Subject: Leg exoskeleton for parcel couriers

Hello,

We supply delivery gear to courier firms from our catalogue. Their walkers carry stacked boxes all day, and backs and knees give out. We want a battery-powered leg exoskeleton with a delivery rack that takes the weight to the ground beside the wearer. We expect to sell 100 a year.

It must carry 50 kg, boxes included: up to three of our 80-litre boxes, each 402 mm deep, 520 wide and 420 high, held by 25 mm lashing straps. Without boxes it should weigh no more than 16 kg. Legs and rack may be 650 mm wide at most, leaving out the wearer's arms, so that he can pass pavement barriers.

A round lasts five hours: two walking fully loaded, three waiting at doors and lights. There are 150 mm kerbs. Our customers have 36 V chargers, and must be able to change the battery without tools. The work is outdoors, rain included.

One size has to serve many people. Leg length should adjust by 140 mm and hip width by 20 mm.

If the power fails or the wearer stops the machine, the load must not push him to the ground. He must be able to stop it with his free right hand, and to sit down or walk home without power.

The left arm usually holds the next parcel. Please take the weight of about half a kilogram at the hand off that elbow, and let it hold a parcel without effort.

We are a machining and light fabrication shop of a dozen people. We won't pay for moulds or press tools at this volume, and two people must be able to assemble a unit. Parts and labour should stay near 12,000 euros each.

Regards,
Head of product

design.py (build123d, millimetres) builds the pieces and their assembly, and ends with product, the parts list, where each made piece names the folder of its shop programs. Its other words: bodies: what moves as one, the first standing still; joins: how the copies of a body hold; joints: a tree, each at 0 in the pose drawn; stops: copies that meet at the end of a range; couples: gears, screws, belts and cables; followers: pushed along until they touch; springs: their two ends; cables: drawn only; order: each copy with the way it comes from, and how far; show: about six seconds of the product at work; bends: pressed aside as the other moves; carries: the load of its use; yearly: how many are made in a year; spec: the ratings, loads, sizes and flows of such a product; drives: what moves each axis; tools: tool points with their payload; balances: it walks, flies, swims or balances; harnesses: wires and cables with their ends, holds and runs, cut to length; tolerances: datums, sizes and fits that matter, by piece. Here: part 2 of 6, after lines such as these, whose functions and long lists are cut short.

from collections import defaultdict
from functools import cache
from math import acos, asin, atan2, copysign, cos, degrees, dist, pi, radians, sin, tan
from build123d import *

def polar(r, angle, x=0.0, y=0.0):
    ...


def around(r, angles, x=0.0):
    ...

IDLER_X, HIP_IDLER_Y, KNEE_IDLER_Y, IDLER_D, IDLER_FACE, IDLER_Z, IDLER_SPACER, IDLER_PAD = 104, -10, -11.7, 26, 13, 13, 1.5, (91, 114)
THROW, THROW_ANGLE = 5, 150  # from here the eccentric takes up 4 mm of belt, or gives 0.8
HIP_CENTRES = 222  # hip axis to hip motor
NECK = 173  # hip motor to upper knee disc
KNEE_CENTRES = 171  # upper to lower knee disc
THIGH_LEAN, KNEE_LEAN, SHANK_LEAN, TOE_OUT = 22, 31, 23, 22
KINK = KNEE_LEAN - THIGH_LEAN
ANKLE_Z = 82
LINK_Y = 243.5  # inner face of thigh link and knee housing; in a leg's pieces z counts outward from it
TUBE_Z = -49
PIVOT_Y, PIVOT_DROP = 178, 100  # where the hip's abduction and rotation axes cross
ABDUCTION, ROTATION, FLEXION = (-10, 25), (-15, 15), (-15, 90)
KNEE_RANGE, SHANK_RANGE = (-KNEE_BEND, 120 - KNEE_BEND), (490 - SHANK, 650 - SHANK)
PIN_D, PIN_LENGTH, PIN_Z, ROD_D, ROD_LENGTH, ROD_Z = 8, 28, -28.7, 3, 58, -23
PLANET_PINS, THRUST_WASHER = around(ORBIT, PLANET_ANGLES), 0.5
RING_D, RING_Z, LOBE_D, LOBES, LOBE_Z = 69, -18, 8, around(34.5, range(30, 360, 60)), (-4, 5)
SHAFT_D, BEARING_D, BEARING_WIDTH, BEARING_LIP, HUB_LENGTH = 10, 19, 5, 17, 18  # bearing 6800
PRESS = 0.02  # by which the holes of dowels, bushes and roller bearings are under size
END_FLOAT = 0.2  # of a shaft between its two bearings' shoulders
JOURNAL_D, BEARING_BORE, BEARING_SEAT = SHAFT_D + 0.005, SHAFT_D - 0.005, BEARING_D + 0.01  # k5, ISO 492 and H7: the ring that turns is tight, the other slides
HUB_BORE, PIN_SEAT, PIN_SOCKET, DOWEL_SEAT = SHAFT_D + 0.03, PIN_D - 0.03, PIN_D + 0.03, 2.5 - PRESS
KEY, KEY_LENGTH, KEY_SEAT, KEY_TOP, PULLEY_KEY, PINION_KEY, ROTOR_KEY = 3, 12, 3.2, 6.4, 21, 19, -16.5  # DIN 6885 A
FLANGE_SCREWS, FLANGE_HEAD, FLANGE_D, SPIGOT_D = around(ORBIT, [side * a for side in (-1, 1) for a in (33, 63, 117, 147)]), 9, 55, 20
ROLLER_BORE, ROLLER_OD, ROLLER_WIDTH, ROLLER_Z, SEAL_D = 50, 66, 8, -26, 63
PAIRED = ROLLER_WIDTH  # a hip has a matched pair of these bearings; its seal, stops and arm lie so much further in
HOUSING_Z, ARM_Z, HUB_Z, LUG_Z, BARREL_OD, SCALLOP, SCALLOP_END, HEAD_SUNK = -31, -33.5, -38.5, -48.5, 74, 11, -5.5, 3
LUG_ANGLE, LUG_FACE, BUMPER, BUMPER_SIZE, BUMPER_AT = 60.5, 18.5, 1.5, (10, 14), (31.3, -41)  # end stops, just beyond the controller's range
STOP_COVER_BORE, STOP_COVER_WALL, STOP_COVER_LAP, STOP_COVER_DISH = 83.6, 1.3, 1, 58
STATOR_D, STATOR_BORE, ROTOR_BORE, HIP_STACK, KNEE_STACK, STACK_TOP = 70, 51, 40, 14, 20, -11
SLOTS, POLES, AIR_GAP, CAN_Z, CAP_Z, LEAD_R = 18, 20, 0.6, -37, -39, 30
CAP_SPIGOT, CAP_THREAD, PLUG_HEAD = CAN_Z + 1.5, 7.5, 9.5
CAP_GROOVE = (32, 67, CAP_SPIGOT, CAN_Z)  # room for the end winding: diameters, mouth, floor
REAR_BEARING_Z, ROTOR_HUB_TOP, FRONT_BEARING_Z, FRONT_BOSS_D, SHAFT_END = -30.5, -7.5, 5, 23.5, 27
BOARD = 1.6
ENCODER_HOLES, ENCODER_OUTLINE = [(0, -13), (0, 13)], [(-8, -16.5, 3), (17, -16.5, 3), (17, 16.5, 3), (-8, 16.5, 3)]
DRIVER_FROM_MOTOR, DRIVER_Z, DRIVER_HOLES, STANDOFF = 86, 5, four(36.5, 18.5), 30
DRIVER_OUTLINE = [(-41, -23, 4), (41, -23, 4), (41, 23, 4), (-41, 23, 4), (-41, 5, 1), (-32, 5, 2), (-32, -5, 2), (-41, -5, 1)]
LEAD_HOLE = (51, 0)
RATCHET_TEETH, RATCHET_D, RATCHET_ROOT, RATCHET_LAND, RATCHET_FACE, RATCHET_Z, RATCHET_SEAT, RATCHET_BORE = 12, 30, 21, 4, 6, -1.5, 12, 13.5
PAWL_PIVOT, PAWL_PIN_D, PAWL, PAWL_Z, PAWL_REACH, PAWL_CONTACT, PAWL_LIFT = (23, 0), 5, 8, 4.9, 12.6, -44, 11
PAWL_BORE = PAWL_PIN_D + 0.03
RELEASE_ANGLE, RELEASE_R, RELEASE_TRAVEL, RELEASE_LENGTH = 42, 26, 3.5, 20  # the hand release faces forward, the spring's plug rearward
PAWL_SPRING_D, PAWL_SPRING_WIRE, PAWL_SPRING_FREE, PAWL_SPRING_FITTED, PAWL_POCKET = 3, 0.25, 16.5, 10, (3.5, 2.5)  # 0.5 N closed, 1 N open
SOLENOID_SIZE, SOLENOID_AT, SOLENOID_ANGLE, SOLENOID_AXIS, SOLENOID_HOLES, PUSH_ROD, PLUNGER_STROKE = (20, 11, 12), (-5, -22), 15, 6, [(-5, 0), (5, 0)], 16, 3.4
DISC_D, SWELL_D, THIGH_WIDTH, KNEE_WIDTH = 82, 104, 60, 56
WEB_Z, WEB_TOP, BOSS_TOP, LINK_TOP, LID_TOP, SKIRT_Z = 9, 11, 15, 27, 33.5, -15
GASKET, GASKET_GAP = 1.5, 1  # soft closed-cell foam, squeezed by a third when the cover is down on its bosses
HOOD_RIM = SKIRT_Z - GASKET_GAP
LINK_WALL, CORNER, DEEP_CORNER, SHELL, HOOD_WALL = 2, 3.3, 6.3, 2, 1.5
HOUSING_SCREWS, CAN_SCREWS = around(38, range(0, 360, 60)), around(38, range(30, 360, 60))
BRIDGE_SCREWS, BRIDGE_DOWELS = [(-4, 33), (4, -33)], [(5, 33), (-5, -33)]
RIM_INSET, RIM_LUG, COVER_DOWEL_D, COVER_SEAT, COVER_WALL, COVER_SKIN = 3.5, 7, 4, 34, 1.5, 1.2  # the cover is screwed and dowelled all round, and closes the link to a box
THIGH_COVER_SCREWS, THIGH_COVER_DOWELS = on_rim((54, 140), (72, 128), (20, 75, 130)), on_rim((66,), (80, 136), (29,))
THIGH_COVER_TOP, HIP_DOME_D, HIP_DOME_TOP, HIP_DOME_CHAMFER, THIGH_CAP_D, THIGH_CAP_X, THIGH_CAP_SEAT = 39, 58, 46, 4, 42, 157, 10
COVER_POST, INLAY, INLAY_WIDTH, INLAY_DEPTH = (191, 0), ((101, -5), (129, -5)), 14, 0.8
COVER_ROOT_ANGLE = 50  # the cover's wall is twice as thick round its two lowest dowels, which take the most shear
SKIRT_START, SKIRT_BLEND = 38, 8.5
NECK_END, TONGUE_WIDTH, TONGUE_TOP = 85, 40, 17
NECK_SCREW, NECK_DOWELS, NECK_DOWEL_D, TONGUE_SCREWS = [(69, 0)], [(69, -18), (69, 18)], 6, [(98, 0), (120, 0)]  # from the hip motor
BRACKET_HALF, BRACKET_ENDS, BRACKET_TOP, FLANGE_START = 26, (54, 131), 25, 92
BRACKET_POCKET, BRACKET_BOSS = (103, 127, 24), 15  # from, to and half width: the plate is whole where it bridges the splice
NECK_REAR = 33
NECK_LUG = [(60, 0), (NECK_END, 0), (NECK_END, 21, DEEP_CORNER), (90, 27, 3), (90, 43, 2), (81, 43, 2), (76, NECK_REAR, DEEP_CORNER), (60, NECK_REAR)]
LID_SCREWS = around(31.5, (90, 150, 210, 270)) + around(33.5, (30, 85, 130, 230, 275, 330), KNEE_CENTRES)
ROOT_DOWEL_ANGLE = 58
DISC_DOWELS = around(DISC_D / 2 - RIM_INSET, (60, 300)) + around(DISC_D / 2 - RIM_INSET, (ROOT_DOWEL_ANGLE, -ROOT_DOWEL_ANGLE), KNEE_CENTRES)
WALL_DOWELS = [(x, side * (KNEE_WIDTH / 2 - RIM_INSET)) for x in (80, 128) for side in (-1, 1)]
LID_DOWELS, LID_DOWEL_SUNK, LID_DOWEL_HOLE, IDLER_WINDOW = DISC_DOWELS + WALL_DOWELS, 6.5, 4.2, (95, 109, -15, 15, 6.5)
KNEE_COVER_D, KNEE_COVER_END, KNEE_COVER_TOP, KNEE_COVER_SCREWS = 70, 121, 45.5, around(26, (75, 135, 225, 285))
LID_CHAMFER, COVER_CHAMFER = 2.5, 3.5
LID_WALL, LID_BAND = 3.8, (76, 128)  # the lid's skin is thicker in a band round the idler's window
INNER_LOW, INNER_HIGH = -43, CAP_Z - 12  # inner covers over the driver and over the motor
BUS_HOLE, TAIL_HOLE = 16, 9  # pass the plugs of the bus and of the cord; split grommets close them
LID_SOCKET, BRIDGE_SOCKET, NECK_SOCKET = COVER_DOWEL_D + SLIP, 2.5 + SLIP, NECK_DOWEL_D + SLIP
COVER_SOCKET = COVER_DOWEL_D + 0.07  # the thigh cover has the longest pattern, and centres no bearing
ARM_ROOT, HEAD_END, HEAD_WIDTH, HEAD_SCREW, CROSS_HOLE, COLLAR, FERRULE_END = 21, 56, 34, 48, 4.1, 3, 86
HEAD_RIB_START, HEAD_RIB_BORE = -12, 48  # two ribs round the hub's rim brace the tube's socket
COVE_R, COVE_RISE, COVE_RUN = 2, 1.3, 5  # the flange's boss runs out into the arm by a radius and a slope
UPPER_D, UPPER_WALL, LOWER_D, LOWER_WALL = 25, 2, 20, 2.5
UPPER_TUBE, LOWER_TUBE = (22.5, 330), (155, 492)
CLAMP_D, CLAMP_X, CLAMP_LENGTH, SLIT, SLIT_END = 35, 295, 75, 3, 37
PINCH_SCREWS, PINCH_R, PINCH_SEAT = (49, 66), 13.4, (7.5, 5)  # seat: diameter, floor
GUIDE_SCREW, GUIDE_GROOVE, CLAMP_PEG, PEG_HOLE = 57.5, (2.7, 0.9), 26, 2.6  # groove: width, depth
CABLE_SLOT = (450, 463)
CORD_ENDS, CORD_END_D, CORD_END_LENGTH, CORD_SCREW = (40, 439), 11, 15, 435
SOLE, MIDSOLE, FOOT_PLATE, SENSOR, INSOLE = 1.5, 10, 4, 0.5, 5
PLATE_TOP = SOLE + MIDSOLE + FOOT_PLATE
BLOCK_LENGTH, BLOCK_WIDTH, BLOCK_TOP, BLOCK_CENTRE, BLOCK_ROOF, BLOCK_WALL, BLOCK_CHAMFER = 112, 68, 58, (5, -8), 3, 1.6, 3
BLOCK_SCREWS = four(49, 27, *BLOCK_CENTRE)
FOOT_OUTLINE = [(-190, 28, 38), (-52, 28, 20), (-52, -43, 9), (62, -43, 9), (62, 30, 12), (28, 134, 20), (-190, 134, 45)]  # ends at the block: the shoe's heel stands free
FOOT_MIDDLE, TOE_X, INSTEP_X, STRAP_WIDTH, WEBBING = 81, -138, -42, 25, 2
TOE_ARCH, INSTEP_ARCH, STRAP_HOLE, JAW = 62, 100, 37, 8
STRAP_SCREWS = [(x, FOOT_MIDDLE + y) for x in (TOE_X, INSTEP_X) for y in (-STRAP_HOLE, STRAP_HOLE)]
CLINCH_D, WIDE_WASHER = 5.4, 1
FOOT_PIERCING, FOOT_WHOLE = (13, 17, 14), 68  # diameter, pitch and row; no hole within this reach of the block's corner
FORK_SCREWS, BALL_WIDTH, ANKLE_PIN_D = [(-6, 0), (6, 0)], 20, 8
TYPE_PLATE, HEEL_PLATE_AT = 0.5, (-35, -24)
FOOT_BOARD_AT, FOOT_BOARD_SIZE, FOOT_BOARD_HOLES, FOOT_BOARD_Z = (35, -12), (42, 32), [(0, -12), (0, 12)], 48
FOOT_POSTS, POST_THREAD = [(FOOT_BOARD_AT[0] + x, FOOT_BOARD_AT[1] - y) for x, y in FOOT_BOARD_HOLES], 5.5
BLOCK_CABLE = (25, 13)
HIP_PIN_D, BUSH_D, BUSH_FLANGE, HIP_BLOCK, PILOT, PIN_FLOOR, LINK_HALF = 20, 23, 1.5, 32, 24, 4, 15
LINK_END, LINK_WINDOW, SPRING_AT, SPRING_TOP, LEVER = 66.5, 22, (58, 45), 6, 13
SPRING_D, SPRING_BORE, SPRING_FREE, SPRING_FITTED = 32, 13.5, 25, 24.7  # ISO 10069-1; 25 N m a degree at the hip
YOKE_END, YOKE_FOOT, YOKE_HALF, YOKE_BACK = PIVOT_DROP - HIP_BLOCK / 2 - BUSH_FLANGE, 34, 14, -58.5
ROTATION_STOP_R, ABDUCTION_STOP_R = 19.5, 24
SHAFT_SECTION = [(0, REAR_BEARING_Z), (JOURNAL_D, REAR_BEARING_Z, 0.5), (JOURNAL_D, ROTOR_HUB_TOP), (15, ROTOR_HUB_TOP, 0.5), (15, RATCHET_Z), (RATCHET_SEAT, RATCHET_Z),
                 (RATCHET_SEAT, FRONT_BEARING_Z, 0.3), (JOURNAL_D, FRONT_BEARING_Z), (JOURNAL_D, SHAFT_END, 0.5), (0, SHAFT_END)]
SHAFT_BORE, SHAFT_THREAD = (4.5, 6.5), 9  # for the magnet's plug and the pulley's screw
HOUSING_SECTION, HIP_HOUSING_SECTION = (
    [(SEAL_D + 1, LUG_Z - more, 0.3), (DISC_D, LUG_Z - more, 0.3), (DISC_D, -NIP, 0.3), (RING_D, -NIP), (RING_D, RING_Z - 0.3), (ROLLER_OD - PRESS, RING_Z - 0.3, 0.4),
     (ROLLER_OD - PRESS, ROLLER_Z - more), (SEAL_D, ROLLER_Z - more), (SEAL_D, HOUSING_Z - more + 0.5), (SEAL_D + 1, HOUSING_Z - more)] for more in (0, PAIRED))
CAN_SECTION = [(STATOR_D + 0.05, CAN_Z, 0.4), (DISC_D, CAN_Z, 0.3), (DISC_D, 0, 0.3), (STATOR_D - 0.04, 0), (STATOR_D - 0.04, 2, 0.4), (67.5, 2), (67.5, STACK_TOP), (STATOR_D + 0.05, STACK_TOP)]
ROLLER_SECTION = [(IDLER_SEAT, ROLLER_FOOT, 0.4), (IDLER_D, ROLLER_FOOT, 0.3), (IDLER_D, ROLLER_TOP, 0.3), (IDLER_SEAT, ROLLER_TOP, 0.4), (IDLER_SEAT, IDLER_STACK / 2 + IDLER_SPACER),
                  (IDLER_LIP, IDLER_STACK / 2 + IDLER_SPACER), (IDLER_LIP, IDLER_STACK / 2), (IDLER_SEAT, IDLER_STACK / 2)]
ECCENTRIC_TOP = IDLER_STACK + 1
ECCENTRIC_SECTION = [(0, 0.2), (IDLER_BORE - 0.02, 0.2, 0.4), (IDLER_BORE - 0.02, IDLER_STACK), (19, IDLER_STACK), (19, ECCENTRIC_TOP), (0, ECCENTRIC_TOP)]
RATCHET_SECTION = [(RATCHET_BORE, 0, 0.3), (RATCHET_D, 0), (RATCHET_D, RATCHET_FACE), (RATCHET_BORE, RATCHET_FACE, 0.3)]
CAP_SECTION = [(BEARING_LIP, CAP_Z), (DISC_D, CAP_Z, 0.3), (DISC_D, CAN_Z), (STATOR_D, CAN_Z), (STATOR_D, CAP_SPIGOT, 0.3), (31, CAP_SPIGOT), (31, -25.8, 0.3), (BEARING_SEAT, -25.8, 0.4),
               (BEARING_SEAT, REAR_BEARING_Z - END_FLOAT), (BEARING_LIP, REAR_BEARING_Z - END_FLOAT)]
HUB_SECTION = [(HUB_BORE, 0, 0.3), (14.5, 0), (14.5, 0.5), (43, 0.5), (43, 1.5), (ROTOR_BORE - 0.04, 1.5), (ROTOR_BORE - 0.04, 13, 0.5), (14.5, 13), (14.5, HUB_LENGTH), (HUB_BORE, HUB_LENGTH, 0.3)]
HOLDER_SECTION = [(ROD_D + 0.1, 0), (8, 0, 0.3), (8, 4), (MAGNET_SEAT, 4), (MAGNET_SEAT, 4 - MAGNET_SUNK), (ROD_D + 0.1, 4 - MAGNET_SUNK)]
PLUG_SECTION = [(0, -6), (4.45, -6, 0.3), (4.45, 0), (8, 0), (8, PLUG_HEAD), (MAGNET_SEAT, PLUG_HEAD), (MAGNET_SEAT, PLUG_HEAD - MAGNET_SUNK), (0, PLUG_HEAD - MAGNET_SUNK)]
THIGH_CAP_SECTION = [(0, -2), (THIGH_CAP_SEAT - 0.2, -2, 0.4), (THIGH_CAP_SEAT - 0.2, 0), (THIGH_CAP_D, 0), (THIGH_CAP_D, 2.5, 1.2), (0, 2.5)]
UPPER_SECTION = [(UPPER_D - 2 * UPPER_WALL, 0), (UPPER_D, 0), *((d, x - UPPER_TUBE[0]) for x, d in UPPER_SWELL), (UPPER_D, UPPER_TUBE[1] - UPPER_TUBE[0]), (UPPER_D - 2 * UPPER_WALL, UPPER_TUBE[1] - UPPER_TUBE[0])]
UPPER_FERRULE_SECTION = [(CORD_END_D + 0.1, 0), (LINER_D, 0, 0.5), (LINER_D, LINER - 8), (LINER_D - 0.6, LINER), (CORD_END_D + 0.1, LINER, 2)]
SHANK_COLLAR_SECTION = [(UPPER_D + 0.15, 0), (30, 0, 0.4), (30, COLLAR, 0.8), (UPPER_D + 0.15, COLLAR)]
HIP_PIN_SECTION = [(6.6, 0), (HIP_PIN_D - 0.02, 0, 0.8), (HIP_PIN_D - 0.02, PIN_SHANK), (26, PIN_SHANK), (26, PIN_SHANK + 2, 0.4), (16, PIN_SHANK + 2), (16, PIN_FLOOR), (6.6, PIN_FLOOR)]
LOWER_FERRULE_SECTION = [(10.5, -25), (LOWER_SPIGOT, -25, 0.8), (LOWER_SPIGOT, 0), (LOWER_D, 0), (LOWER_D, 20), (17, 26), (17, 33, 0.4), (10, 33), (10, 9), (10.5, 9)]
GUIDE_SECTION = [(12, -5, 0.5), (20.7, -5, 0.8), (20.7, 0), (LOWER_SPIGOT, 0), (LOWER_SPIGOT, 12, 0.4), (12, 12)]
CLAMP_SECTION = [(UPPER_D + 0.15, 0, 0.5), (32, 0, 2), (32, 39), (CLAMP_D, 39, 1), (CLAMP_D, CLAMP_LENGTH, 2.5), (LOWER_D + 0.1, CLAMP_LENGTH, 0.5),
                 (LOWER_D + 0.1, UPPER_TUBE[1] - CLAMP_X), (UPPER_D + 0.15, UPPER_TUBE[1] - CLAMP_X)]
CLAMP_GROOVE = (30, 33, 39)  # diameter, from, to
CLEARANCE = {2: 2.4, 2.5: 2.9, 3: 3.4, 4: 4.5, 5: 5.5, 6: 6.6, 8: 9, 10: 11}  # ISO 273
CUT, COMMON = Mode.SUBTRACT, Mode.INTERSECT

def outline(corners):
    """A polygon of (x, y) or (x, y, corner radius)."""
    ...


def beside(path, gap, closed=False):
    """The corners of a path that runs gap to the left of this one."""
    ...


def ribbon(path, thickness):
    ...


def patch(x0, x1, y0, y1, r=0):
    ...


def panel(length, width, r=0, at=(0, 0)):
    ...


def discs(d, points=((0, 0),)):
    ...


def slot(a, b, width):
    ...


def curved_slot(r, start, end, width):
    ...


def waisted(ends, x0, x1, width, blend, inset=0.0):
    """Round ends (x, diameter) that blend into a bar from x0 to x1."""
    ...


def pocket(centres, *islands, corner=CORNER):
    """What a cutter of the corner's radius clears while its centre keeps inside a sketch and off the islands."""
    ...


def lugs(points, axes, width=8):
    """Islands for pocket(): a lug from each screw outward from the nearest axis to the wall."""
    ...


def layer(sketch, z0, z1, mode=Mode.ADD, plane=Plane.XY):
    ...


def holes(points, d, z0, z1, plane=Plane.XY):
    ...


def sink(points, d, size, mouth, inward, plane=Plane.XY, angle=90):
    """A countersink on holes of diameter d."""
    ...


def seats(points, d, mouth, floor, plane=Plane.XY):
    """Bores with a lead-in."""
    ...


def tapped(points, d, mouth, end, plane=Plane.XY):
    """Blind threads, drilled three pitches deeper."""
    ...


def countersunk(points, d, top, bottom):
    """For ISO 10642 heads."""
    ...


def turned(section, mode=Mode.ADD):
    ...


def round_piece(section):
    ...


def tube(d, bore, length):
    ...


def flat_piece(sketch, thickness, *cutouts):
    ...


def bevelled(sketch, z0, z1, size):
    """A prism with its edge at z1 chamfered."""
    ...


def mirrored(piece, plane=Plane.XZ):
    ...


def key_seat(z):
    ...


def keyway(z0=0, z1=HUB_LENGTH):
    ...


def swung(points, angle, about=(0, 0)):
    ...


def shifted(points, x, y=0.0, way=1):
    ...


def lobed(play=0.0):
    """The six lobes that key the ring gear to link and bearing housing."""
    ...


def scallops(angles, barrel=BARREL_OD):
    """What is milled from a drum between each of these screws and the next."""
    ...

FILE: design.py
def bearing_housing(section, more):
    face = HOUSING_Z - more
    with BuildPart() as housing:
        turned(section)
        layer(lobed(0.04), LOBE_Z[0], 0, CUT)
        holes(HOUSING_SCREWS, CLEARANCE[3], face, 0)
        for x, y in HOUSING_SCREWS:
            layer(slot((x, y), (1.2 * x, 1.2 * y), 6), face, face + HEAD_SUNK, CUT)
        layer(discs(DISC_D + 2) - [Rot(0, 0, side * LUG_ANGLE) * patch(21, 45, side * LUG_FACE, side * 30) for side in (-1, 1)], LUG_Z - more, face, CUT)  # leaves the two stop lugs
        for scallop in scallops((0, 120, 180, 300), RING_D + 3.5):
            layer(scallop, face, SCALLOP_END, CUT)
    return housing.part


def make_bearing_housing():
    return bearing_housing(HOUSING_SECTION, 0)


def make_hip_bearing_housing():
    return bearing_housing(HIP_HOUSING_SECTION, PAIRED)


def stop_cover(rim, back, seat, arm):
    """A cup that turns with the arm, which keys it, and shuts both end stops in; seat: the face that it is screwed to."""
    bore, wall, dish = STOP_COVER_BORE, STOP_COVER_WALL, STOP_COVER_DISH
    with BuildPart() as cover:
        turned([(bore, rim), (bore + 2 * wall, rim), (bore + 2 * wall, back - wall, 0.6), (0, back - wall), (0, back), (bore, back)])
        if seat > back:
            layer(discs(dish + 2 * wall), back, seat)
            holes([(0, 0)], dish, back - wall, seat - wall)
        layer(arm, back - wall * (seat > back), rim, CUT)
        holes([(0, 0)], CLEARANCE[4], seat - wall, seat)
    return cover.part


def face_groove(inner, outer, mouth, floor):
    layer(discs(outer) - discs(inner), mouth, floor, CUT)


def make_motor_can():
    with BuildPart() as can:
        turned(CAN_SECTION)
        holes(CAN_SCREWS, CLEARANCE[3], CAN_Z, 0)
        for scallop in scallops(range(30, 360, 60)):
            layer(scallop, CAN_Z, 0, CUT)
    return can.part


def make_motor_shaft():
    with BuildPart() as shaft:
        turned(SHAFT_SECTION)
        holes([(0, 0)], SHAFT_BORE[0], REAR_BEARING_Z, REAR_BEARING_Z + SHAFT_BORE[1])
        tapped([(0, 0)], 4, SHAFT_END, SHAFT_END - SHAFT_THREAD)
        for z in (ROTOR_KEY, PINION_KEY):
            key_seat(z)
    return shaft.part


def make_motor_cap():
    with BuildPart() as cap:
        turned(CAP_SECTION)
        face_groove(*CAP_GROOVE)
        layer(curved_slot(LEAD_R, 170, 196, 6), CAP_Z, CAN_Z, CUT)  # leads of the phases and the winding's thermistor
        holes(CAN_SCREWS, CLEARANCE[3], CAP_Z, CAN_Z)
        tapped(ENCODER_HOLES, 2, CAP_Z, CAP_Z + CAP_THREAD)
        for scallop in scallops(range(30, 360, 60)):
            layer(scallop, CAP_Z, CAN_Z, CUT)
    return cap.part


def make_rotor_hub():
    with BuildPart() as hub:
        turned(HUB_SECTION)
        holes(around(13.5, range(30, 360, 60)), 10, 0, HUB_LENGTH)
        keyway()
    return hub.part


def make_magnet_holder():
    return round_piece(HOLDER_SECTION)


def make_magnet_plug():
    return round_piece(PLUG_SECTION)


def make_encoder_board():
    return flat_piece(outline(ENCODER_OUTLINE), BOARD, discs(2.2, ENCODER_HOLES))


def make_driver_board():
    return flat_piece(outline(DRIVER_OUTLINE), BOARD, discs(3.2, DRIVER_HOLES))


def drive_seats(centres, idlers):
    """What thigh link and knee housing share: the ring gear's and the motor's pilots, bearing seats, and their screw holes."""
    joint, motor, idler_screws = [(0, 0)], [(centres, 0)], [idler_pivot(y) for y in idlers]
    layer(discs(26, joint), WEB_TOP, BOSS_TOP)
    holes(idler_screws, 3, WEB_Z, IDLER_Z)
    layer(lobed(0.04), 0, LOBE_Z[1], CUT)
    holes(joint, RING_D, LOBE_Z[1], WEB_Z)
    seats(motor, STATOR_D, 0, 2.5)
    holes(motor, 67, 0, WEB_Z)
    layer(discs(FRONT_BOSS_D, motor), FRONT_BEARING_Z, WEB_Z)
    seats(joint, BEARING_SEAT, BOSS_TOP, BOSS_TOP - BEARING_WIDTH)
    seats(motor, BEARING_SEAT, FRONT_BEARING_Z, FRONT_BEARING_Z + BEARING_WIDTH)
    holes(joint + motor, BEARING_LIP, WEB_Z, BOSS_TOP)
    tapped(HOUSING_SCREWS + shifted(CAN_SCREWS, centres), 3, 0, 10)
    holes(driver_posts(centres), 3, DRIVER_Z, WEB_TOP)
    holes([LEAD_HOLE], 9, WEB_Z, WEB_TOP)


def driver_posts(centres):
    return shifted(DRIVER_HOLES, centres - DRIVER_FROM_MOTOR)


def idler_pivot(y):
    return polar(THROW, -copysign(THROW_ANGLE, y), IDLER_X, y)


def idler_pad(y0, y1):
    """An island for pocket()."""
    return patch(IDLER_PAD[0] - CORNER, IDLER_PAD[1] + CORNER, y0 - CORNER, y1 + CORNER, 2 * CORNER)


def make_idler_roller():
    return round_piece(ROLLER_SECTION)


def make_idler_eccentric():
    """Swung about its screw by a pin in the other hole, to tension the belt."""
    with BuildPart() as eccentric:
        turned(ECCENTRIC_SECTION)
        holes([(THROW, 0)], CLEARANCE[3], 0, ECCENTRIC_TOP)
        holes([(-3, 0)], 8, 0, ECCENTRIC_TOP)
    return eccentric.part


def post_lugs(centres):
    return [slot((x, y), (x, 2 * y), 7 + 2 * CORNER) for x, y in driver_posts(centres)]


# ================================================================ Thigh: x from the hip axis to its motor
def thigh_outline(inset=0.0):
    return waisted([(0, DISC_D), (HIP_CENTRES, SWELL_D)], 0, HIP_CENTRES, THIGH_WIDTH, 35, inset)


def rim_lugs(points, width):
    """From each screw or dowel squarely out through the thigh's wall."""
    facing = lambda x, y: atan2(y, 0 if abs(y) == THIGH_WIDTH / 2 - RIM_INSET else x - HIP_CENTRES * (x > HIP_CENTRES / 2))
    return [slot(p, polar(15, degrees(facing(*p)), *p), width) for p in points]


NECK_PLANE = Plane(Pos(HIP_CENTRES, 0) * Rot(0, 0, -KINK))


@cache
def thigh_link():
    centres, rim = thigh_outline(LINK_WALL + CORNER), rim_lugs(THIGH_COVER_SCREWS + THIGH_COVER_DOWELS, RIM_LUG + 2 * CORNER)
    hip, motor = discs(DISC_D + 7 + 2 * CORNER) + patch(0, SKIRT_START + 3 + CORNER, -50, 50), discs(DISC_D + 2 * CORNER, [(HIP_CENTRES, 0)])
    backing = patch(INLAY[0][0] - 22, INLAY[1][0] + 22, THIGH_WIDTH / 2 - LINK_WALL - INLAY_DEPTH - CORNER, 60, 12)
    root = NECK_PLANE * curved_slot(SWELL_D / 2, -48, 48, 2 * (2 * LINK_WALL + CORNER))  # the wall is twice as thick where the neck joins it
    piers = [patch(-10 - CORNER, 10 + CORNER, y * (29 - CORNER), y * 70, 3 + CORNER) for y in (-1, 1)]
    with BuildSketch() as neck:
        add([discs(SWELL_D - 0.4), patch(0, NECK_END, -BRACKET_HALF, NECK_REAR, 4)])
        fillet([v for v in neck.vertices() if 0 < v.X < SWELL_D / 2], 20)
    with BuildPart() as link:
        layer(thigh_outline(), SKIRT_Z, LINK_TOP)
        layer(neck.sketch, SKIRT_Z, TONGUE_TOP, plane=NECK_PLANE)
        layer(outline(NECK_LUG), 0, TONGUE_TOP, plane=NECK_PLANE)
        layer(outline([(-50, 0), (SKIRT_START, 0, SKIRT_BLEND), (SKIRT_START, SKIRT_Z), (-50, SKIRT_Z)]), -50, 50, CUT, Plane.XZ)
        holes([(0, 0)], DISC_D + 2, SKIRT_Z, 0)
        layer(pocket(centres, hip, backing, root), SKIRT_Z, 0, CUT)
        layer(pocket(centres, hip, backing, root, motor), 0, DRIVER_Z, CUT)
        layer(pocket(centres, hip, backing, patch(HIP_CENTRES - 45, 300, -60, 60), *post_lugs(HIP_CENTRES)), DRIVER_Z, WEB_Z, CUT)
        for start, end in ((-140, -74), (56, 140)):
            layer(Pos(HIP_CENTRES, 0) * curved_slot(45.5, start, end, 8), DRIVER_Z, WEB_Z, CUT)
        layer(pocket(centres, *piers, *rim, idler_pad(-60, 7)), WEB_TOP, IDLER_Z, CUT)
        layer(pocket(centres, *piers, *rim), IDLER_Z, LINK_TOP, CUT)  # belt case
        layer(discs(6.5, [COVER_POST]), WEB_TOP, LINK_TOP)
        layer(patch(53, 82.5, -23.5, 30.5, 5.5), SKIRT_Z, DRIVER_Z, CUT, NECK_PLANE)
        layer(patch(53, 82.5, -23.5, -10, 5.5) + patch(53, 82.5, 10, 30.5, 5.5), DRIVER_Z, WEB_Z, CUT, NECK_PLANE)
        layer(slot(*INLAY, INLAY_WIDTH), -THIGH_WIDTH / 2, INLAY_DEPTH - THIGH_WIDTH / 2, CUT, Plane.XZ)  # blind: the wall keeps its thickness behind it
        drive_seats(HIP_CENTRES, [HIP_IDLER_Y])
        tapped(THIGH_COVER_SCREWS + [COVER_POST], 3, LINK_TOP, LINK_TOP - 9)
        holes(THIGH_COVER_DOWELS, COVER_DOWEL_D - PRESS, LINK_TOP, LINK_TOP - 8)
        holes(NECK_SCREW, 10, TONGUE_TOP, DRIVER_Z, NECK_PLANE)
        holes(NECK_DOWELS, NECK_DOWEL_D - PRESS, TONGUE_TOP, DRIVER_Z, NECK_PLANE)
    return link.part

def with_bridge_holes(blank):
    with BuildPart() as link:
        add(blank)
        tapped(BRIDGE_SCREWS, 3, LINK_TOP, LINK_TOP - 9)
        holes(BRIDGE_DOWELS, DOWEL_SEAT, LINK_TOP, LINK_TOP - 5)
    return link.part


def make_left_thigh_link():
    return with_bridge_holes(thigh_link())


def make_right_thigh_link():
    return with_bridge_holes(mirrored(thigh_link()))


def make_thigh_inlay():
    return bevelled(slot(*INLAY, INLAY_WIDTH - 0.4), 0, 1.6, 0.4)


def outer_bearing_seat():
    seats([(0, 0)], BEARING_SEAT, LINK_TOP, LINK_TOP + BEARING_WIDTH + END_FLOAT)
    holes([(0, 0)], BEARING_LIP, LINK_TOP, LID_TOP)
    holes(ENCODER_HOLES, 2, LINK_TOP, LID_TOP)


def make_bearing_bridge():
    with BuildPart() as bridge:
        layer(outline([(-9.5, -37.6, 4.5), (9.5, -37.6, 4.5), (13, 0, 40), (9.5, 37.6, 4.5), (-9.5, 37.6, 4.5), (-13, 0, 40)]), LINK_TOP, LID_TOP)
        outer_bearing_seat()
        countersunk(BRIDGE_SCREWS, 3, LID_TOP, LINK_TOP)
        holes(BRIDGE_DOWELS, BRIDGE_SOCKET, LINK_TOP, LID_TOP)
    return bridge.part


def make_thigh_cover():
    posts = rim_lugs(THIGH_COVER_SCREWS, 9 + 2 * CORNER) + rim_lugs(THIGH_COVER_DOWELS, RIM_LUG + 2 * CORNER) + [discs(7 + 2 * CORNER, [COVER_POST])]
    root = Pos(HIP_CENTRES, 0) * curved_slot(SWELL_D / 2, -COVER_ROOT_ANGLE, COVER_ROOT_ANGLE, 2 * (2 * COVER_WALL + CORNER))
    with BuildPart() as cover:
        add(bevelled(thigh_outline(), LINK_TOP, THIGH_COVER_TOP, THIGH_COVER_TOP - COVER_SEAT))
        add(bevelled(discs(HIP_DOME_D), THIGH_COVER_TOP, HIP_DOME_TOP, HIP_DOME_CHAMFER))
        for ceiling in (COVER_SEAT, COVER_SEAT + 2, THIGH_COVER_TOP - COVER_SKIN):  # stepped under the chamfers
            layer(pocket(thigh_outline(COVER_WALL + ceiling - COVER_SEAT + CORNER), *posts, root), LINK_TOP, ceiling, CUT)
        for step in (0, HIP_DOME_CHAMFER - COVER_SKIN):
            holes([(0, 0)], HIP_DOME_D - 2 * (COVER_WALL + step), LINK_TOP, HIP_DOME_TOP - HIP_DOME_CHAMFER + step)
        for notch in rim_lugs(THIGH_COVER_SCREWS, 6.8):
            layer(notch, COVER_SEAT, THIGH_COVER_TOP, CUT)
        holes(THIGH_COVER_SCREWS + [COVER_POST], CLEARANCE[3], LINK_TOP, THIGH_COVER_TOP)
        holes(THIGH_COVER_DOWELS, COVER_SOCKET, LINK_TOP, LINK_TOP + 6)
        holes([(THIGH_CAP_X, 0)], THIGH_CAP_SEAT, LINK_TOP, THIGH_COVER_TOP)
    return cover.part


def make_thigh_hood_gasket():
    outer, inner = ((thigh_outline(inset) & patch(SKIRT_START + 0.5 + inset, 300, -60, 60)) - discs(DISC_D + 3 + 2 * inset) for inset in (0, SHELL))
    return flat_piece(outer, GASKET, inner)


def make_thigh_cap():
    return round_piece(THIGH_CAP_SECTION)


def hood(plan, centres, rim, inset):
    """An inner cover's body: low over the driver, rising over the motor, with a round edge."""
    low, high = INNER_LOW + inset, INNER_HIGH + inset
    side = outline([(0, rim), (0, low), (centres - 92 + inset / 4, low, 30 + inset), (centres - 62 + inset / 4, high, 30 - inset), (centres + 60, high), (centres + 60, rim)])
    with BuildPart() as body:
        layer(plan, INNER_HIGH - 1, rim)
        layer(side, -60, 60, COMMON, Plane.XZ)
        fillet([e for e in body.edges() if e.bounding_box().max.Z < low + 0.01], 3.5 - inset)
    return body.part


def hood_plan(centres, d, width, start, blend, inset):
    with BuildSketch() as plan:
        add(waisted([(centres, d)], start, centres, width, blend, inset))
        fillet(plan.vertices().group_by(Axis.X)[0], 5.5 - inset)
    return plan.sketch


def grommet_seat(at, d, face, inward, plane=Plane.XY):
    layer(discs(d + 4, [at]), face + inward, face + inward * SHELL, plane=plane)
    holes([at], d, face, face + inward * SHELL, plane)


def hood_bosses(centres):
    posts, top = driver_posts(centres), DRIVER_Z - BOARD - STANDOFF
    layer(discs(9.5, posts[:2]), top, INNER_LOW + 1)
    layer(discs(9.5, posts[2:]), top, INNER_HIGH + 1)
    holes(posts, CLEARANCE[3], top, INNER_HIGH)
    holes(posts, 6.2, top - 2.4, INNER_HIGH)


HOOD_START, HIP_ENTRY, NECK_EXIT, NECK_SEAT = 94, (-4, -28), (24, -36.5), SWELL_D / 2 + 0.5


@cache
def make_left_thigh_hood():
    """Comes off with the hip flexed."""
    plans = [hood_plan(HIP_CENTRES, SWELL_D, THIGH_WIDTH, HOOD_START, 35, inset) for inset in (0, HOOD_WALL)]
    with BuildPart() as cover:
        add(hood(plans[0], HIP_CENTRES, HOOD_RIM, 0))
        layer((thigh_outline() & patch(SKIRT_START + 0.5, HOOD_START + 8, -50, 50)) - discs(DISC_D + 3), HOOD_RIM - SHELL, HOOD_RIM)
        add(hood(plans[1], HIP_CENTRES, HOOD_RIM, HOOD_WALL), mode=CUT)
        for side in (-1, 1):  # ribs that keep the flat end on its gasket
            layer(outline([(SKIRT_START + 4, HOOD_RIM - 1), (HOOD_START + 1.2, HOOD_RIM - 1), (HOOD_START + 1.2, INNER_LOW + 1.2), (HOOD_START + 6, INNER_LOW + 1.2), (HOOD_START + 6, 0), (SKIRT_START + 4, -9)]),
                  side * 22, side * 24, plane=Plane.XZ)
        hood_bosses(HIP_CENTRES)
        grommet_seat(HIP_ENTRY, BUS_HOLE, HOOD_START, 1, Plane.YZ)
        seat = Plane(Pos(HIP_CENTRES, 0, NECK_EXIT[1]) * Rot(0, 0, NECK_EXIT[0]) * Plane.YZ.location)  # a flat for the grommet
        layer(discs(BUS_HOLE + 5), NECK_SEAT - 3.5, NECK_SEAT, plane=seat)
        holes([(0, 0)], BUS_HOLE + 3, 45, NECK_SEAT - SHELL, seat)
        holes([(0, 0)], BUS_HOLE, 45, 55, seat)
    return cover.part


def make_right_thigh_hood():
    return mirrored(make_left_thigh_hood())


def make_knee_bracket():
    """Screwed and dowelled to the thigh's neck, and a channel over the knee housing's tongue; x from the hip motor."""
    start, end, half = BRACKET_POCKET
    with BuildPart() as bracket:
        add(bevelled(patch(*BRACKET_ENDS, -BRACKET_HALF, BRACKET_HALF, 4), 0, BRACKET_TOP, 1.5))
        layer(patch(0, FLANGE_START, -30, 30) + panel(300, TONGUE_WIDTH + 0.1), 0, TONGUE_TOP, CUT)
        for side in (-1, 1):
            layer(patch(start, end, side * BRACKET_BOSS / 2, side * half, 5.5), 0, BRACKET_TOP - 2, CUT)
        holes(NECK_SCREW, CLEARANCE[10], TONGUE_TOP, BRACKET_TOP)
        seats(NECK_DOWELS, NECK_SOCKET, TONGUE_TOP, BRACKET_TOP - 1.2)
        holes(TONGUE_SCREWS, CLEARANCE[8], TONGUE_TOP, BRACKET_TOP)
    return bracket.part


# ================================================================ Knee unit: x from the knee axis to its motor
def knee_outline(inset=0.0):
    return waisted([(0, DISC_D), (KNEE_CENTRES, DISC_D)], 0, KNEE_CENTRES, KNEE_WIDTH, 8, inset)


def belt_case(*islands, wall=LINK_WALL):
    axes = (0, KNEE_CENTRES)
    root = Pos(KNEE_CENTRES, 0) * curved_slot(DISC_D / 2, -ROOT_DOWEL_ANGLE, ROOT_DOWEL_ANGLE, 2 * (2 * LINK_WALL + CORNER))  # the wall is twice as thick where the tongue joins it
    wall_lugs = [slot((x, y), (x, 2 * y), RIM_LUG + 2 * CORNER) for x, y in WALL_DOWELS]
    return pocket(knee_outline(wall + CORNER), *lugs(LID_SCREWS[:4], axes, 6), *lugs(LID_SCREWS[4:], axes), *lugs(DISC_DOWELS, axes, RIM_LUG), *wall_lugs, root, *islands)


def solenoid_screws(hand):
    return [(x, hand * y) for x, y in swung(shifted(SOLENOID_HOLES, *SOLENOID_AT), SOLENOID_ANGLE)]


def make_knee_brake_disc():
    """The ratchet wheel: its radial faces meet the pawl as the knee folds."""
    pitch, r = 360 / RATCHET_TEETH, RATCHET_D / 2
    gap = outline([(r + 2, 0), (RATCHET_ROOT / 2, 0, 1.35), polar(r, pitch - RATCHET_LAND), polar(r + 2, pitch - RATCHET_LAND)])
    with BuildPart() as wheel:
        turned(RATCHET_SECTION)
        for k in range(RATCHET_TEETH):
            layer(Rot(0, 0, k * pitch) * gap, 0, RATCHET_FACE, CUT)
    return wheel.part


def make_knee_brake_pawl():
    """As lifted. The load draws its tip in; the solenoid pushes its finger, and the hand release its tail."""
    tip, heel = swung([polar(PAWL_REACH, PAWL_CONTACT), polar(17.5, -15)], PAWL_LIFT, PAWL_PIVOT)
    root, finger = swung([(SOLENOID_AT[0] + PUSH_ROD, y) for y in (-17.1, -26.8)], SOLENOID_ANGLE)
    seat = swung([(RELEASE_R + PAWL_POCKET[1], y) for y in (-3, 3.5)], -RELEASE_ANGLE)
    tail = swung([(RELEASE_R, -3), (RELEASE_R, 5), (RELEASE_R - 4, 5)], RELEASE_ANGLE)
    x = PAWL_PIVOT[0]
    with BuildPart() as pawl:
        layer(outline([tip, (*root, 3.4), finger, *seat, (x + 6, 0, 10), *tail, (x - 5, 3), heel]), -PAWL / 2, PAWL / 2)
        holes([PAWL_PIVOT], PAWL_BORE, -PAWL / 2, PAWL / 2)
        holes([(0, 0)], PAWL_POCKET[0], RELEASE_R, RELEASE_R + 4, Plane(Rot(0, 0, -RELEASE_ANGLE) * Plane.YZ.location))
    return pawl.part


def make_pawl_spring():
    return tube(PAWL_SPRING_D, PAWL_SPRING_D - 2 * PAWL_SPRING_WIRE, PAWL_SPRING_FITTED)


def make_knee_housing():
    bay = patch(KNEE_HOOD_START + 1.5 + CORNER, KNEE_CENTRES - 42.5 - CORNER, CORNER + LINK_WALL - KNEE_WIDTH / 2, KNEE_WIDTH / 2 - LINK_WALL - CORNER)
    tip, pivot = KNEE_CENTRES + NECK - NECK_END - 2, shifted([PAWL_PIVOT], KNEE_CENTRES)
    pivot_boss = lugs(pivot, [KNEE_CENTRES])
    with BuildSketch() as tongued:
        add(knee_outline())
        add(patch(KNEE_CENTRES, tip, -TONGUE_WIDTH / 2, TONGUE_WIDTH / 2, 3))
        fillet([v for v in tongued.vertices() if KNEE_CENTRES < v.X < tip - 10 and abs(v.Y) > 5], 7)
    with BuildPart() as housing:
        layer(tongued.sketch, 0, TONGUE_TOP)
        layer(knee_outline(), TONGUE_TOP, LINK_TOP)
        layer(belt_case(*pivot_boss, idler_pad(-60, 60)), WEB_TOP, IDLER_Z, CUT)
        layer(belt_case(*pivot_boss), IDLER_Z, TONGUE_TOP, CUT)
        layer(belt_case(), TONGUE_TOP, LINK_TOP, CUT)
        layer(pocket(bay), 0, DRIVER_Z, CUT)
        layer(pocket(bay, *post_lugs(KNEE_CENTRES)), DRIVER_Z, WEB_Z, CUT)
        for y in (-12, 12):
            layer(slot((tip - 35, y), (tip - 9, y), 9), 2, TONGUE_TOP, CUT)
        drive_seats(KNEE_CENTRES, [KNEE_IDLER_Y, -KNEE_IDLER_Y])
        holes(pivot, 4, WEB_Z, TONGUE_TOP)
        for hand in (1, -1):
            holes(shifted(solenoid_screws(hand), KNEE_CENTRES), CLEARANCE[2], WEB_Z, WEB_TOP)
            holes([(0, PAWL_Z)], 4, 32, DISC_D / 2 + 1, Plane(Pos(KNEE_CENTRES, 0) * Rot(0, 0, hand * RELEASE_ANGLE) * Plane.YZ.location))
        layer(patch(KNEE_CENTRES - 45, KNEE_CENTRES - 32, -5.5, 5.5), 0, WEB_Z, CUT)  # the brake's lead
        tapped(LID_SCREWS, 3, LINK_TOP, LINK_TOP - 7)
        holes(LID_DOWELS, COVER_DOWEL_D - PRESS, LINK_TOP, LINK_TOP - LID_DOWEL_SUNK - 1)
        holes(shifted(TONGUE_SCREWS, KNEE_CENTRES + NECK, way=-1), 8, 0, TONGUE_TOP)
    return housing.part


def make_knee_lid():
    bosses = [discs(31 + 2 * CORNER), *lugs(KNEE_COVER_SCREWS, [0], 6)]
    with BuildPart() as lid:
        add(bevelled(knee_outline(), LINK_TOP, LID_TOP, LID_CHAMFER))
        layer(belt_case(*bosses, wall=LID_WALL), LINK_TOP, LID_TOP - 2, CUT)
        layer(belt_case(*bosses, patch(*LID_BAND, -DISC_D, DISC_D), wall=LID_WALL), LINK_TOP, LID_TOP - COVER_SKIN, CUT)
        outer_bearing_seat()
        countersunk(LID_SCREWS, 3, LID_TOP, LINK_TOP)
        holes(LID_DOWELS, LID_SOCKET, LINK_TOP, LINK_TOP + LID_DOWEL_HOLE)
        holes([LEAD_HOLE], 9, LINK_TOP, LID_TOP)
        layer(patch(*IDLER_WINDOW), LINK_TOP, LID_TOP, CUT)  # the idler is set through this window
        holes(KNEE_COVER_SCREWS, 2.5, LINK_TOP, LID_TOP)
    return lid.part


def knee_cover_plan(inset):
    with BuildSketch() as plan:
        add(waisted([(0, KNEE_COVER_D)], 0, KNEE_COVER_END, KNEE_WIDTH - 2 * LID_CHAMFER, 7, inset))
        fillet(plan.vertices().group_by(Axis.X)[-1], 4 - inset)
    return plan.sketch


def make_knee_cover_gasket():
    return flat_piece(knee_cover_plan(0), GASKET, knee_cover_plan(SHELL))


def make_knee_cover():
    with BuildPart() as cover:
        add(bevelled(knee_cover_plan(0), LID_TOP + GASKET_GAP, KNEE_COVER_TOP, COVER_CHAMFER))
        layer(discs(7, KNEE_COVER_SCREWS), LID_TOP, LID_TOP + GASKET_GAP)
        for wall, roof in ((SHELL, COVER_CHAMFER), (COVER_CHAMFER + 0.5, COVER_SKIN)):
            room = waisted([(0, KNEE_COVER_D)], 0, KNEE_COVER_END, KNEE_WIDTH - 2 * LID_CHAMFER, 7, wall + CORNER)
            layer(pocket(room, *lugs(KNEE_COVER_SCREWS, [0])), LID_TOP, KNEE_COVER_TOP - roof, CUT)
        holes(KNEE_COVER_SCREWS, CLEARANCE[2.5], LID_TOP, KNEE_COVER_TOP)
        holes(KNEE_COVER_SCREWS, 5, KNEE_COVER_TOP - 2.6, KNEE_COVER_TOP)
    return cover.part


KNEE_HOOD_START, KNEE_EXIT, KNEE_ENTRY = 42, (58, 0), (104, -23.5)


def knee_hood_plan(inset):
    return hood_plan(KNEE_CENTRES, 69, KNEE_WIDTH, KNEE_HOOD_START, 10, inset)


@cache
def make_left_knee_hood():
    room = STOP_COVER_BORE + 2 * STOP_COVER_WALL + 2
    with BuildPart() as cover:
        add(hood(knee_hood_plan(0), KNEE_CENTRES, -GASKET_GAP, 0))
        add(hood(knee_hood_plan(HOOD_WALL), KNEE_CENTRES, -GASKET_GAP, HOOD_WALL), mode=CUT)
        holes([(KNEE_CENTRES, 0)], BARREL_OD + 2 * GASKET_GAP, CAP_Z - GASKET_GAP, 0)
        sink([(KNEE_CENTRES, 0)], BARREL_OD + 2 * GASKET_GAP, 0.9, -GASKET_GAP, -1)
        for x, y in driver_posts(KNEE_CENTRES)[:2]:  # webs from the end wall to its bosses
            layer(patch(KNEE_HOOD_START + 1.2, x, y - 4, y + 4), DRIVER_Z - BOARD - STANDOFF, INNER_LOW + 1.2)
        layer(discs(room + 2 * SHELL) & knee_hood_plan(1.2), INNER_LOW + 1.2, HOUSING_Z + 2 + SHELL)
        holes([(0, 0)], room, INNER_LOW, HOUSING_Z + 2)  # clears the stop cover
        hood_bosses(KNEE_CENTRES)
        grommet_seat(KNEE_EXIT, TAIL_HOLE, INNER_LOW, 1)
        grommet_seat(KNEE_ENTRY, BUS_HOLE, KNEE_WIDTH / 2, -1, Plane.XZ)
    return cover.part


def make_right_knee_hood():
    return mirrored(make_left_knee_hood())


# ================================================================ Shank
def drive_flange(back, more=0):
    """The boss that clamps the output bearing's inner ring and runs in its seal; more: the journal for a second bearing."""
    add(bevelled(discs(FLANGE_D), ARM_Z - more, ROLLER_Z - more, 0.4))
    if more:
        add(bevelled(discs(ROLLER_BORE - 0.01), ROLLER_Z - more, ROLLER_Z, 0.4))
    seats([(0, 0)], SPIGOT_D, ROLLER_Z, ROLLER_Z - 3 - more)
    seats(PLANET_PINS, PIN_SOCKET, ROLLER_Z, PIN_Z - 0.8 - more)
    holes(FLANGE_SCREWS, CLEARANCE[5], ROLLER_Z, back)
    holes(FLANGE_SCREWS, FLANGE_HEAD, ARM_Z, back)


def cove_section():
    r = FLANGE_D / 2
    return outline([(0, ARM_Z), (r + COVE_RUN, ARM_Z), (r, ARM_Z + COVE_RISE, COVE_R), (r, ARM_Z + 2 * COVE_R), (0, ARM_Z + 2 * COVE_R)])


def head_plan():
    return waisted([(0, FLANGE_D)], 0, HEAD_END - 2, HEAD_WIDTH, 6.5)


def head_ribs():
    between = pocket(discs(HEAD_RIB_BORE - 2 * CORNER), patch(ARM_ROOT - CORNER, HEAD_END, -FLANGE_D, FLANGE_D))
    return (head_plan() & patch(HEAD_RIB_START, HEAD_END, -FLANGE_D, FLANGE_D)) - between


def make_shank_head():
    with BuildPart() as cove:
        revolve(Plane.XZ * cove_section(), Axis.Z)
        layer(head_plan(), ARM_Z, ROLLER_Z, COMMON)
    with BuildPart() as head:
        add(bevelled(patch(ARM_ROOT, HEAD_END, -HEAD_WIDTH / 2, HEAD_WIDTH / 2, 2), ARM_Z, 2 * TUBE_Z - ARM_Z, 1))
        layer(head_plan(), HUB_Z, ARM_Z)
        layer(head_ribs(), TUBE_Z, HUB_Z)
        add(cove.part)
        drive_flange(HUB_Z)
        holes([(0, 0)], 4, HUB_Z, ROLLER_Z)
        seats([(0, TUBE_Z)], UPPER_D + 0.1, HEAD_END, UPPER_TUBE[0], Plane.YZ)
        holes([(0, TUBE_Z)], 14, ARM_ROOT, UPPER_TUBE[0], Plane.YZ)
        holes([(HEAD_SCREW, 0)], CROSS_HOLE, ARM_Z, TUBE_Z)
    return head.part


def make_knee_stop_cover():
    arm = patch(ARM_ROOT - 0.3, HEAD_END, -HEAD_WIDTH / 2 - 0.3, HEAD_WIDTH / 2 + 0.3, 2) + offset(head_ribs(), 0.3)
    return stop_cover(HOUSING_Z + STOP_COVER_LAP, LUG_Z - 1, HUB_Z, arm)


def make_upper_ferrule():
    """Lines the tube through the head's mouth, where it is bent most."""
    with BuildPart() as ferrule:
        turned(UPPER_FERRULE_SECTION)
        holes([(0, HEAD_SCREW - UPPER_TUBE[0])], 4, 0, -UPPER_D, Plane.YZ)
    return ferrule.part


def make_shank_collar():
    return round_piece(SHANK_COLLAR_SECTION)


def make_upper_tube():
    """Both holes lie on the neutral axis of its bending."""
    with BuildPart() as upper:
        turned(UPPER_SECTION)
        holes([(0, HEAD_SCREW - UPPER_TUBE[0])], CROSS_HOLE, 0, -UPPER_D, Plane.YZ)
        holes([(0, CLAMP_X + CLAMP_PEG - UPPER_TUBE[0])], PEG_HOLE, 0, UPPER_D, Plane.YZ)
    return upper.part


def lower_tube_slots():
    """(from, to, width, depth): the guide screw's groove, which ends the travel, and the cable's way out."""
    screw = CLAMP_X + GUIDE_SCREW - LOWER_TUBE[0]
    return [(screw - SHANK_RANGE[1], screw - SHANK_RANGE[0], *GUIDE_GROOVE), (CABLE_SLOT[0] - LOWER_TUBE[0], CABLE_SLOT[1] - LOWER_TUBE[0], 5.5, LOWER_WALL + 1)]


def make_lower_tube():
    with BuildPart() as lower:
        add(tube(LOWER_D, LOWER_D - 2 * LOWER_WALL, LOWER_TUBE[1] - LOWER_TUBE[0]))
        for z0, z1, width, depth in lower_tube_slots():
            layer(slot((0, z0), (0, z1), width), LOWER_D / 2 - depth, LOWER_D, CUT, Plane.YZ)
        holes([(0, CORD_SCREW - LOWER_TUBE[0])], 4, 0, LOWER_D, Plane.YZ)
    return lower.part


def make_tube_guide():
    return round_piece(GUIDE_SECTION)


def make_length_clamp():
    pinch = [(PINCH_R, z) for z in PINCH_SCREWS]
    with BuildPart() as clamp:
        turned(CLAMP_SECTION)
        layer(discs(CLAMP_D) - discs(CLAMP_GROOVE[0]), *CLAMP_GROOVE[1:], CUT)
        layer(slot((0, SLIT_END), (0, CLAMP_LENGTH + 5), SLIT), 0, -CLAMP_D, CUT, Plane.XZ)
        holes(pinch, 4, 0, -CLAMP_D, Plane.YZ)
        holes(pinch, CLEARANCE[4], 0, CLAMP_D, Plane.YZ)
        holes(pinch, *PINCH_SEAT, CLAMP_D, Plane.YZ)
        holes([(0, GUIDE_SCREW), (0, CLAMP_PEG)], 4, 0, CLAMP_D, Plane.YZ)
    return clamp.part


def make_lower_ferrule():
    return round_piece(LOWER_FERRULE_SECTION)  # tapped M10 for the rod end


# ================================================================ Foot
def make_ankle_fork():
    base = BLOCK_TOP - ANKLE_Z
    with BuildPart() as fork:
        layer(outline([(-12, base), (12, base), (12, 11, 10), (-12, 11, 10)]), -21, 15, plane=Plane.XZ)
        layer(panel(30, BALL_WIDTH + 0.1), -15.5, 12, CUT)
        seats([(0, 0)], ANKLE_PIN_D, 15, 0, Plane.XZ)
        holes([(0, 0)], 6, 0, -21, Plane.XZ)
        holes(FORK_SCREWS, 5, base, -15.5)
    return fork.part


@cache
def make_left_heel_block():
    ceiling = BLOCK_TOP - BLOCK_ROOF
    room = panel(BLOCK_LENGTH - 2 * (BLOCK_WALL + DEEP_CORNER), BLOCK_WIDTH - 2 * (BLOCK_WALL + DEEP_CORNER), at=BLOCK_CENTRE)
    corners = discs(8 + 2 * DEEP_CORNER, BLOCK_SCREWS)
    with BuildPart() as block:
        add(bevelled(panel(BLOCK_LENGTH, BLOCK_WIDTH, 8, BLOCK_CENTRE), PLATE_TOP, BLOCK_TOP, BLOCK_CHAMFER))
        layer(pocket(room, corners, corner=DEEP_CORNER), PLATE_TOP, FOOT_BOARD_Z, CUT)
        layer(pocket(room, corners, discs(5.5 + 2 * DEEP_CORNER, FOOT_POSTS), corner=DEEP_CORNER), FOOT_BOARD_Z, ceiling, CUT)
        layer(patch(-22, -2, 20, 30), PLATE_TOP, PLATE_TOP + 1, CUT)  # the sole sensor's tail
        tapped(BLOCK_SCREWS, 4, PLATE_TOP, PLATE_TOP + 10)
        tapped(FOOT_POSTS, 2, FOOT_BOARD_Z, FOOT_BOARD_Z + POST_THREAD)
        holes([polar(x, -TOE_OUT) for x, _ in FORK_SCREWS], CLEARANCE[5], ceiling, BLOCK_TOP)
        layer(patch(-44, -14, -29, 13, 10), ceiling, BLOCK_TOP - SHELL, CUT)
        holes([BLOCK_CABLE], TAIL_HOLE, ceiling, BLOCK_TOP)
        holes([BLOCK_CABLE], TAIL_HOLE + 4, ceiling, BLOCK_TOP - SHELL)
    return block.part


def make_right_heel_block():
    return mirrored(make_left_heel_block())


def make_heel_plate():
    return flat_piece(panel(20, 24, 2), TYPE_PLATE)

def make_foot_plate():
    """Whole where it is bent most, from the heel block's corner toward the ball of the foot; pierced elsewhere."""
    d, pitch, row = FOOT_PIERCING
    field = outline(beside([FOOT_OUTLINE[0], *FOOT_OUTLINE[-3:]], d / 2 + 3.5, True)).face()
    grid = [(x, FOOT_MIDDLE + pitch * (j + k % 2 / 2)) for k, x in enumerate(range(-179, 90, row)) for j in range(-3, 3)]
    pierced = [p for p in grid if field.is_inside(p) and dist(p, BLOCK_SCREWS[1]) > FOOT_WHOLE and all(dist(p, nut) > d for nut in STRAP_SCREWS)]
    window = pocket(panel(BLOCK_LENGTH - 12, BLOCK_WIDTH - 16, at=BLOCK_CENTRE), discs(22, BLOCK_SCREWS))
    return flat_piece(outline(FOOT_OUTLINE), FOOT_PLATE, discs(CLEARANCE[4], BLOCK_SCREWS), discs(CLINCH_D, STRAP_SCREWS), window, discs(d, pierced))


def make_midsole():
    return flat_piece(outline(FOOT_OUTLINE), MIDSOLE, discs(9, BLOCK_SCREWS + STRAP_SCREWS))


def make_sole():
    return flat_piece(outline(FOOT_OUTLINE), SOLE, discs(9, BLOCK_SCREWS))


def insole_outline():
    with BuildSketch() as sketch:
        add(outline([(-186, 32, 35), (57, 32, 8), (25, 130, 16), (-186, 130, 41)]))
        for x, y in STRAP_SCREWS:
            add(panel(STRAP_WIDTH + 3, 40, 3, (x, y + (9 if y > FOOT_MIDDLE else -9))), mode=CUT)
    return sketch.sketch


def make_insole():
    return flat_piece(insole_outline(), INSOLE)


def make_foot_board():
    return flat_piece(panel(*FOOT_BOARD_SIZE, 3), BOARD, discs(2.2, FOOT_BOARD_HOLES))


def strap(path, thickness, width):
    with BuildPart() as band:
        layer(ribbon(path, thickness), -width / 2, width / 2)
    return band.part


def buckle_half(arch):
    """From the outer edge of the foot to the buckle."""
    return [(-28, 1), (-50, 1, 4), (-50, arch, 50 - JAW), (JAW, arch)]


def tail_half(arch):
    """From the inner edge through the buckle, with a tail to pull."""
    return [(28, 1), (50, 1, 4), (50, arch + 2 * WEBBING, 50 - JAW), (-40, arch + 2 * WEBBING)]


def foot_strap_hole(path):
    return Plane.XZ * discs(CLEARANCE[4], [(copysign(STRAP_HOLE, path[0][0]), 0)])


def foot_strap(path):
    with BuildPart() as band:
        add(strap(path, WEBBING, STRAP_WIDTH))
        extrude(foot_strap_hole(path), amount=3, both=True, mode=CUT)
    return band.part


def make_toe_strap():
    return foot_strap(buckle_half(TOE_ARCH))


def make_toe_strap_tail():
    return foot_strap(tail_half(TOE_ARCH))


def make_instep_strap():
    return foot_strap(buckle_half(INSTEP_ARCH))


def make_instep_strap_tail():
    return foot_strap(tail_half(INSTEP_ARCH))


# ================================================================ Hip and waist
def yoke_flanks(*xs, play=0.0):
    """The flanks flare to meet the stop pads flat."""
    flare = radians(LUG_ANGLE - (FLEXION[1] - FLEXION[0]) / 2 - 1)
    return [(x, (LUG_FACE - BUMPER + play) / cos(flare) + x * tan(flare)) for x in xs]


def symmetric(side):
    return outline(side[::-1] + [(x, -y, *r) for x, y, *r in side])


def make_hip_yoke():
    """x runs down from the hip axis to the foot that turns on the hip link."""
    end, pivot, half, face = YOKE_END, PIVOT_Y - LINK_Y, YOKE_HALF, ARM_Z - PAIRED
    with BuildPart() as yoke:
        layer(symmetric([(-6, 5, 4), (*yoke_flanks(14)[0], 8), (*yoke_flanks(42)[0], 15), (62, half, 15), (end, half)]), YOKE_BACK, face)
        layer(patch(end - 20, end, -7, 7), face, face + 3)  # backs the stop pin
        layer(outline([(-half, YOKE_BACK), (-half, pivot - half, half - 1), (half, pivot - half, half - 1), (half, YOKE_BACK)]), end - YOKE_FOOT, end, plane=Plane.YZ)
        holes([(38, 0)], 18, face, YOKE_BACK)
        drive_flange(YOKE_BACK, PAIRED)
        seats([(0, pivot)], HIP_PIN_D, end, end - PILOT, Plane.YZ)
        holes([(0, pivot)], 6, end, end - YOKE_FOOT, Plane.YZ)
        holes([(0, pivot + ROTATION_STOP_R)], 6 - PRESS, end, end - 15, Plane.YZ)
        tapped([(0, 0)], 4, YOKE_BACK, YOKE_BACK + 8)
    return yoke.part


def make_hip_stop_cover():
    return stop_cover(HOUSING_Z - PAIRED + STOP_COVER_LAP, YOKE_BACK, YOKE_BACK, symmetric(yoke_flanks(ARM_ROOT, 50, play=0.3)))


@cache
def make_left_hip_link():
    """Its lever presses the hip spring when the load leans over the lifted leg."""
    top, half, (x, y), r, seat = HIP_BLOCK / 2, LINK_HALF, SPRING_AT, SPRING_D / 2, SPRING_TOP - SPRING_FITTED
    with BuildPart() as link:
        layer(outline([(-half, -half, 14), (LINK_END, -half), (LINK_END, half), (-half, half, 14)]), -top, top)
        layer(outline([(-half, -26, 10), (12, -26, 8), (24, -half, 8), (LINK_END, -half), (LINK_END, half), (-half, half, 14)]), top - 7, top)
        layer(outline([(x - r, -9), (LINK_END, -9), (LINK_END, 30, 8), (x + r, 40, 8), (x + r, y + r, r - 0.5), (x - r, y + r, r - 0.5)]), seat - LEVER, seat)
        layer(patch(x - r, LINK_END, -9, half), seat, -top)
        layer(patch(0, 80, y - 5, 80), seat - LEVER, seat - LEVER / 2, CUT)
        add(bevelled(discs(SPRING_BORE + 0.5, [SPRING_AT]), seat, seat + 8, 1))
        seats([(0, 0)], BUSH_D - PRESS, top, -top)
        sink([(0, 0)], BUSH_D - PRESS, 0.4, -top, 1)
        holes([(LINK_WINDOW, 0)], 14, top, -top)
        holes([SPRING_AT], 9, seat - LEVER, seat + 8)
        layer(curved_slot(ROTATION_STOP_R, ROTATION[0] - 90, ROTATION[1] - 90, 6.2), top - 5.5, top, CUT)
        seats([(0, 0)], HIP_PIN_D, LINK_END, LINK_END - PILOT, Plane.YZ)
        holes([(0, 0)], 6, LINK_END, LINK_WINDOW, Plane.YZ)
        holes([(0, -ABDUCTION_STOP_R)], 8 - PRESS, LINK_END, LINK_END - 13.5, Plane.YZ)
    return link.part


def make_hip_pin():
    return round_piece(HIP_PIN_SECTION)


def make_right_hip_link():
    return mirrored(make_left_hip_link())
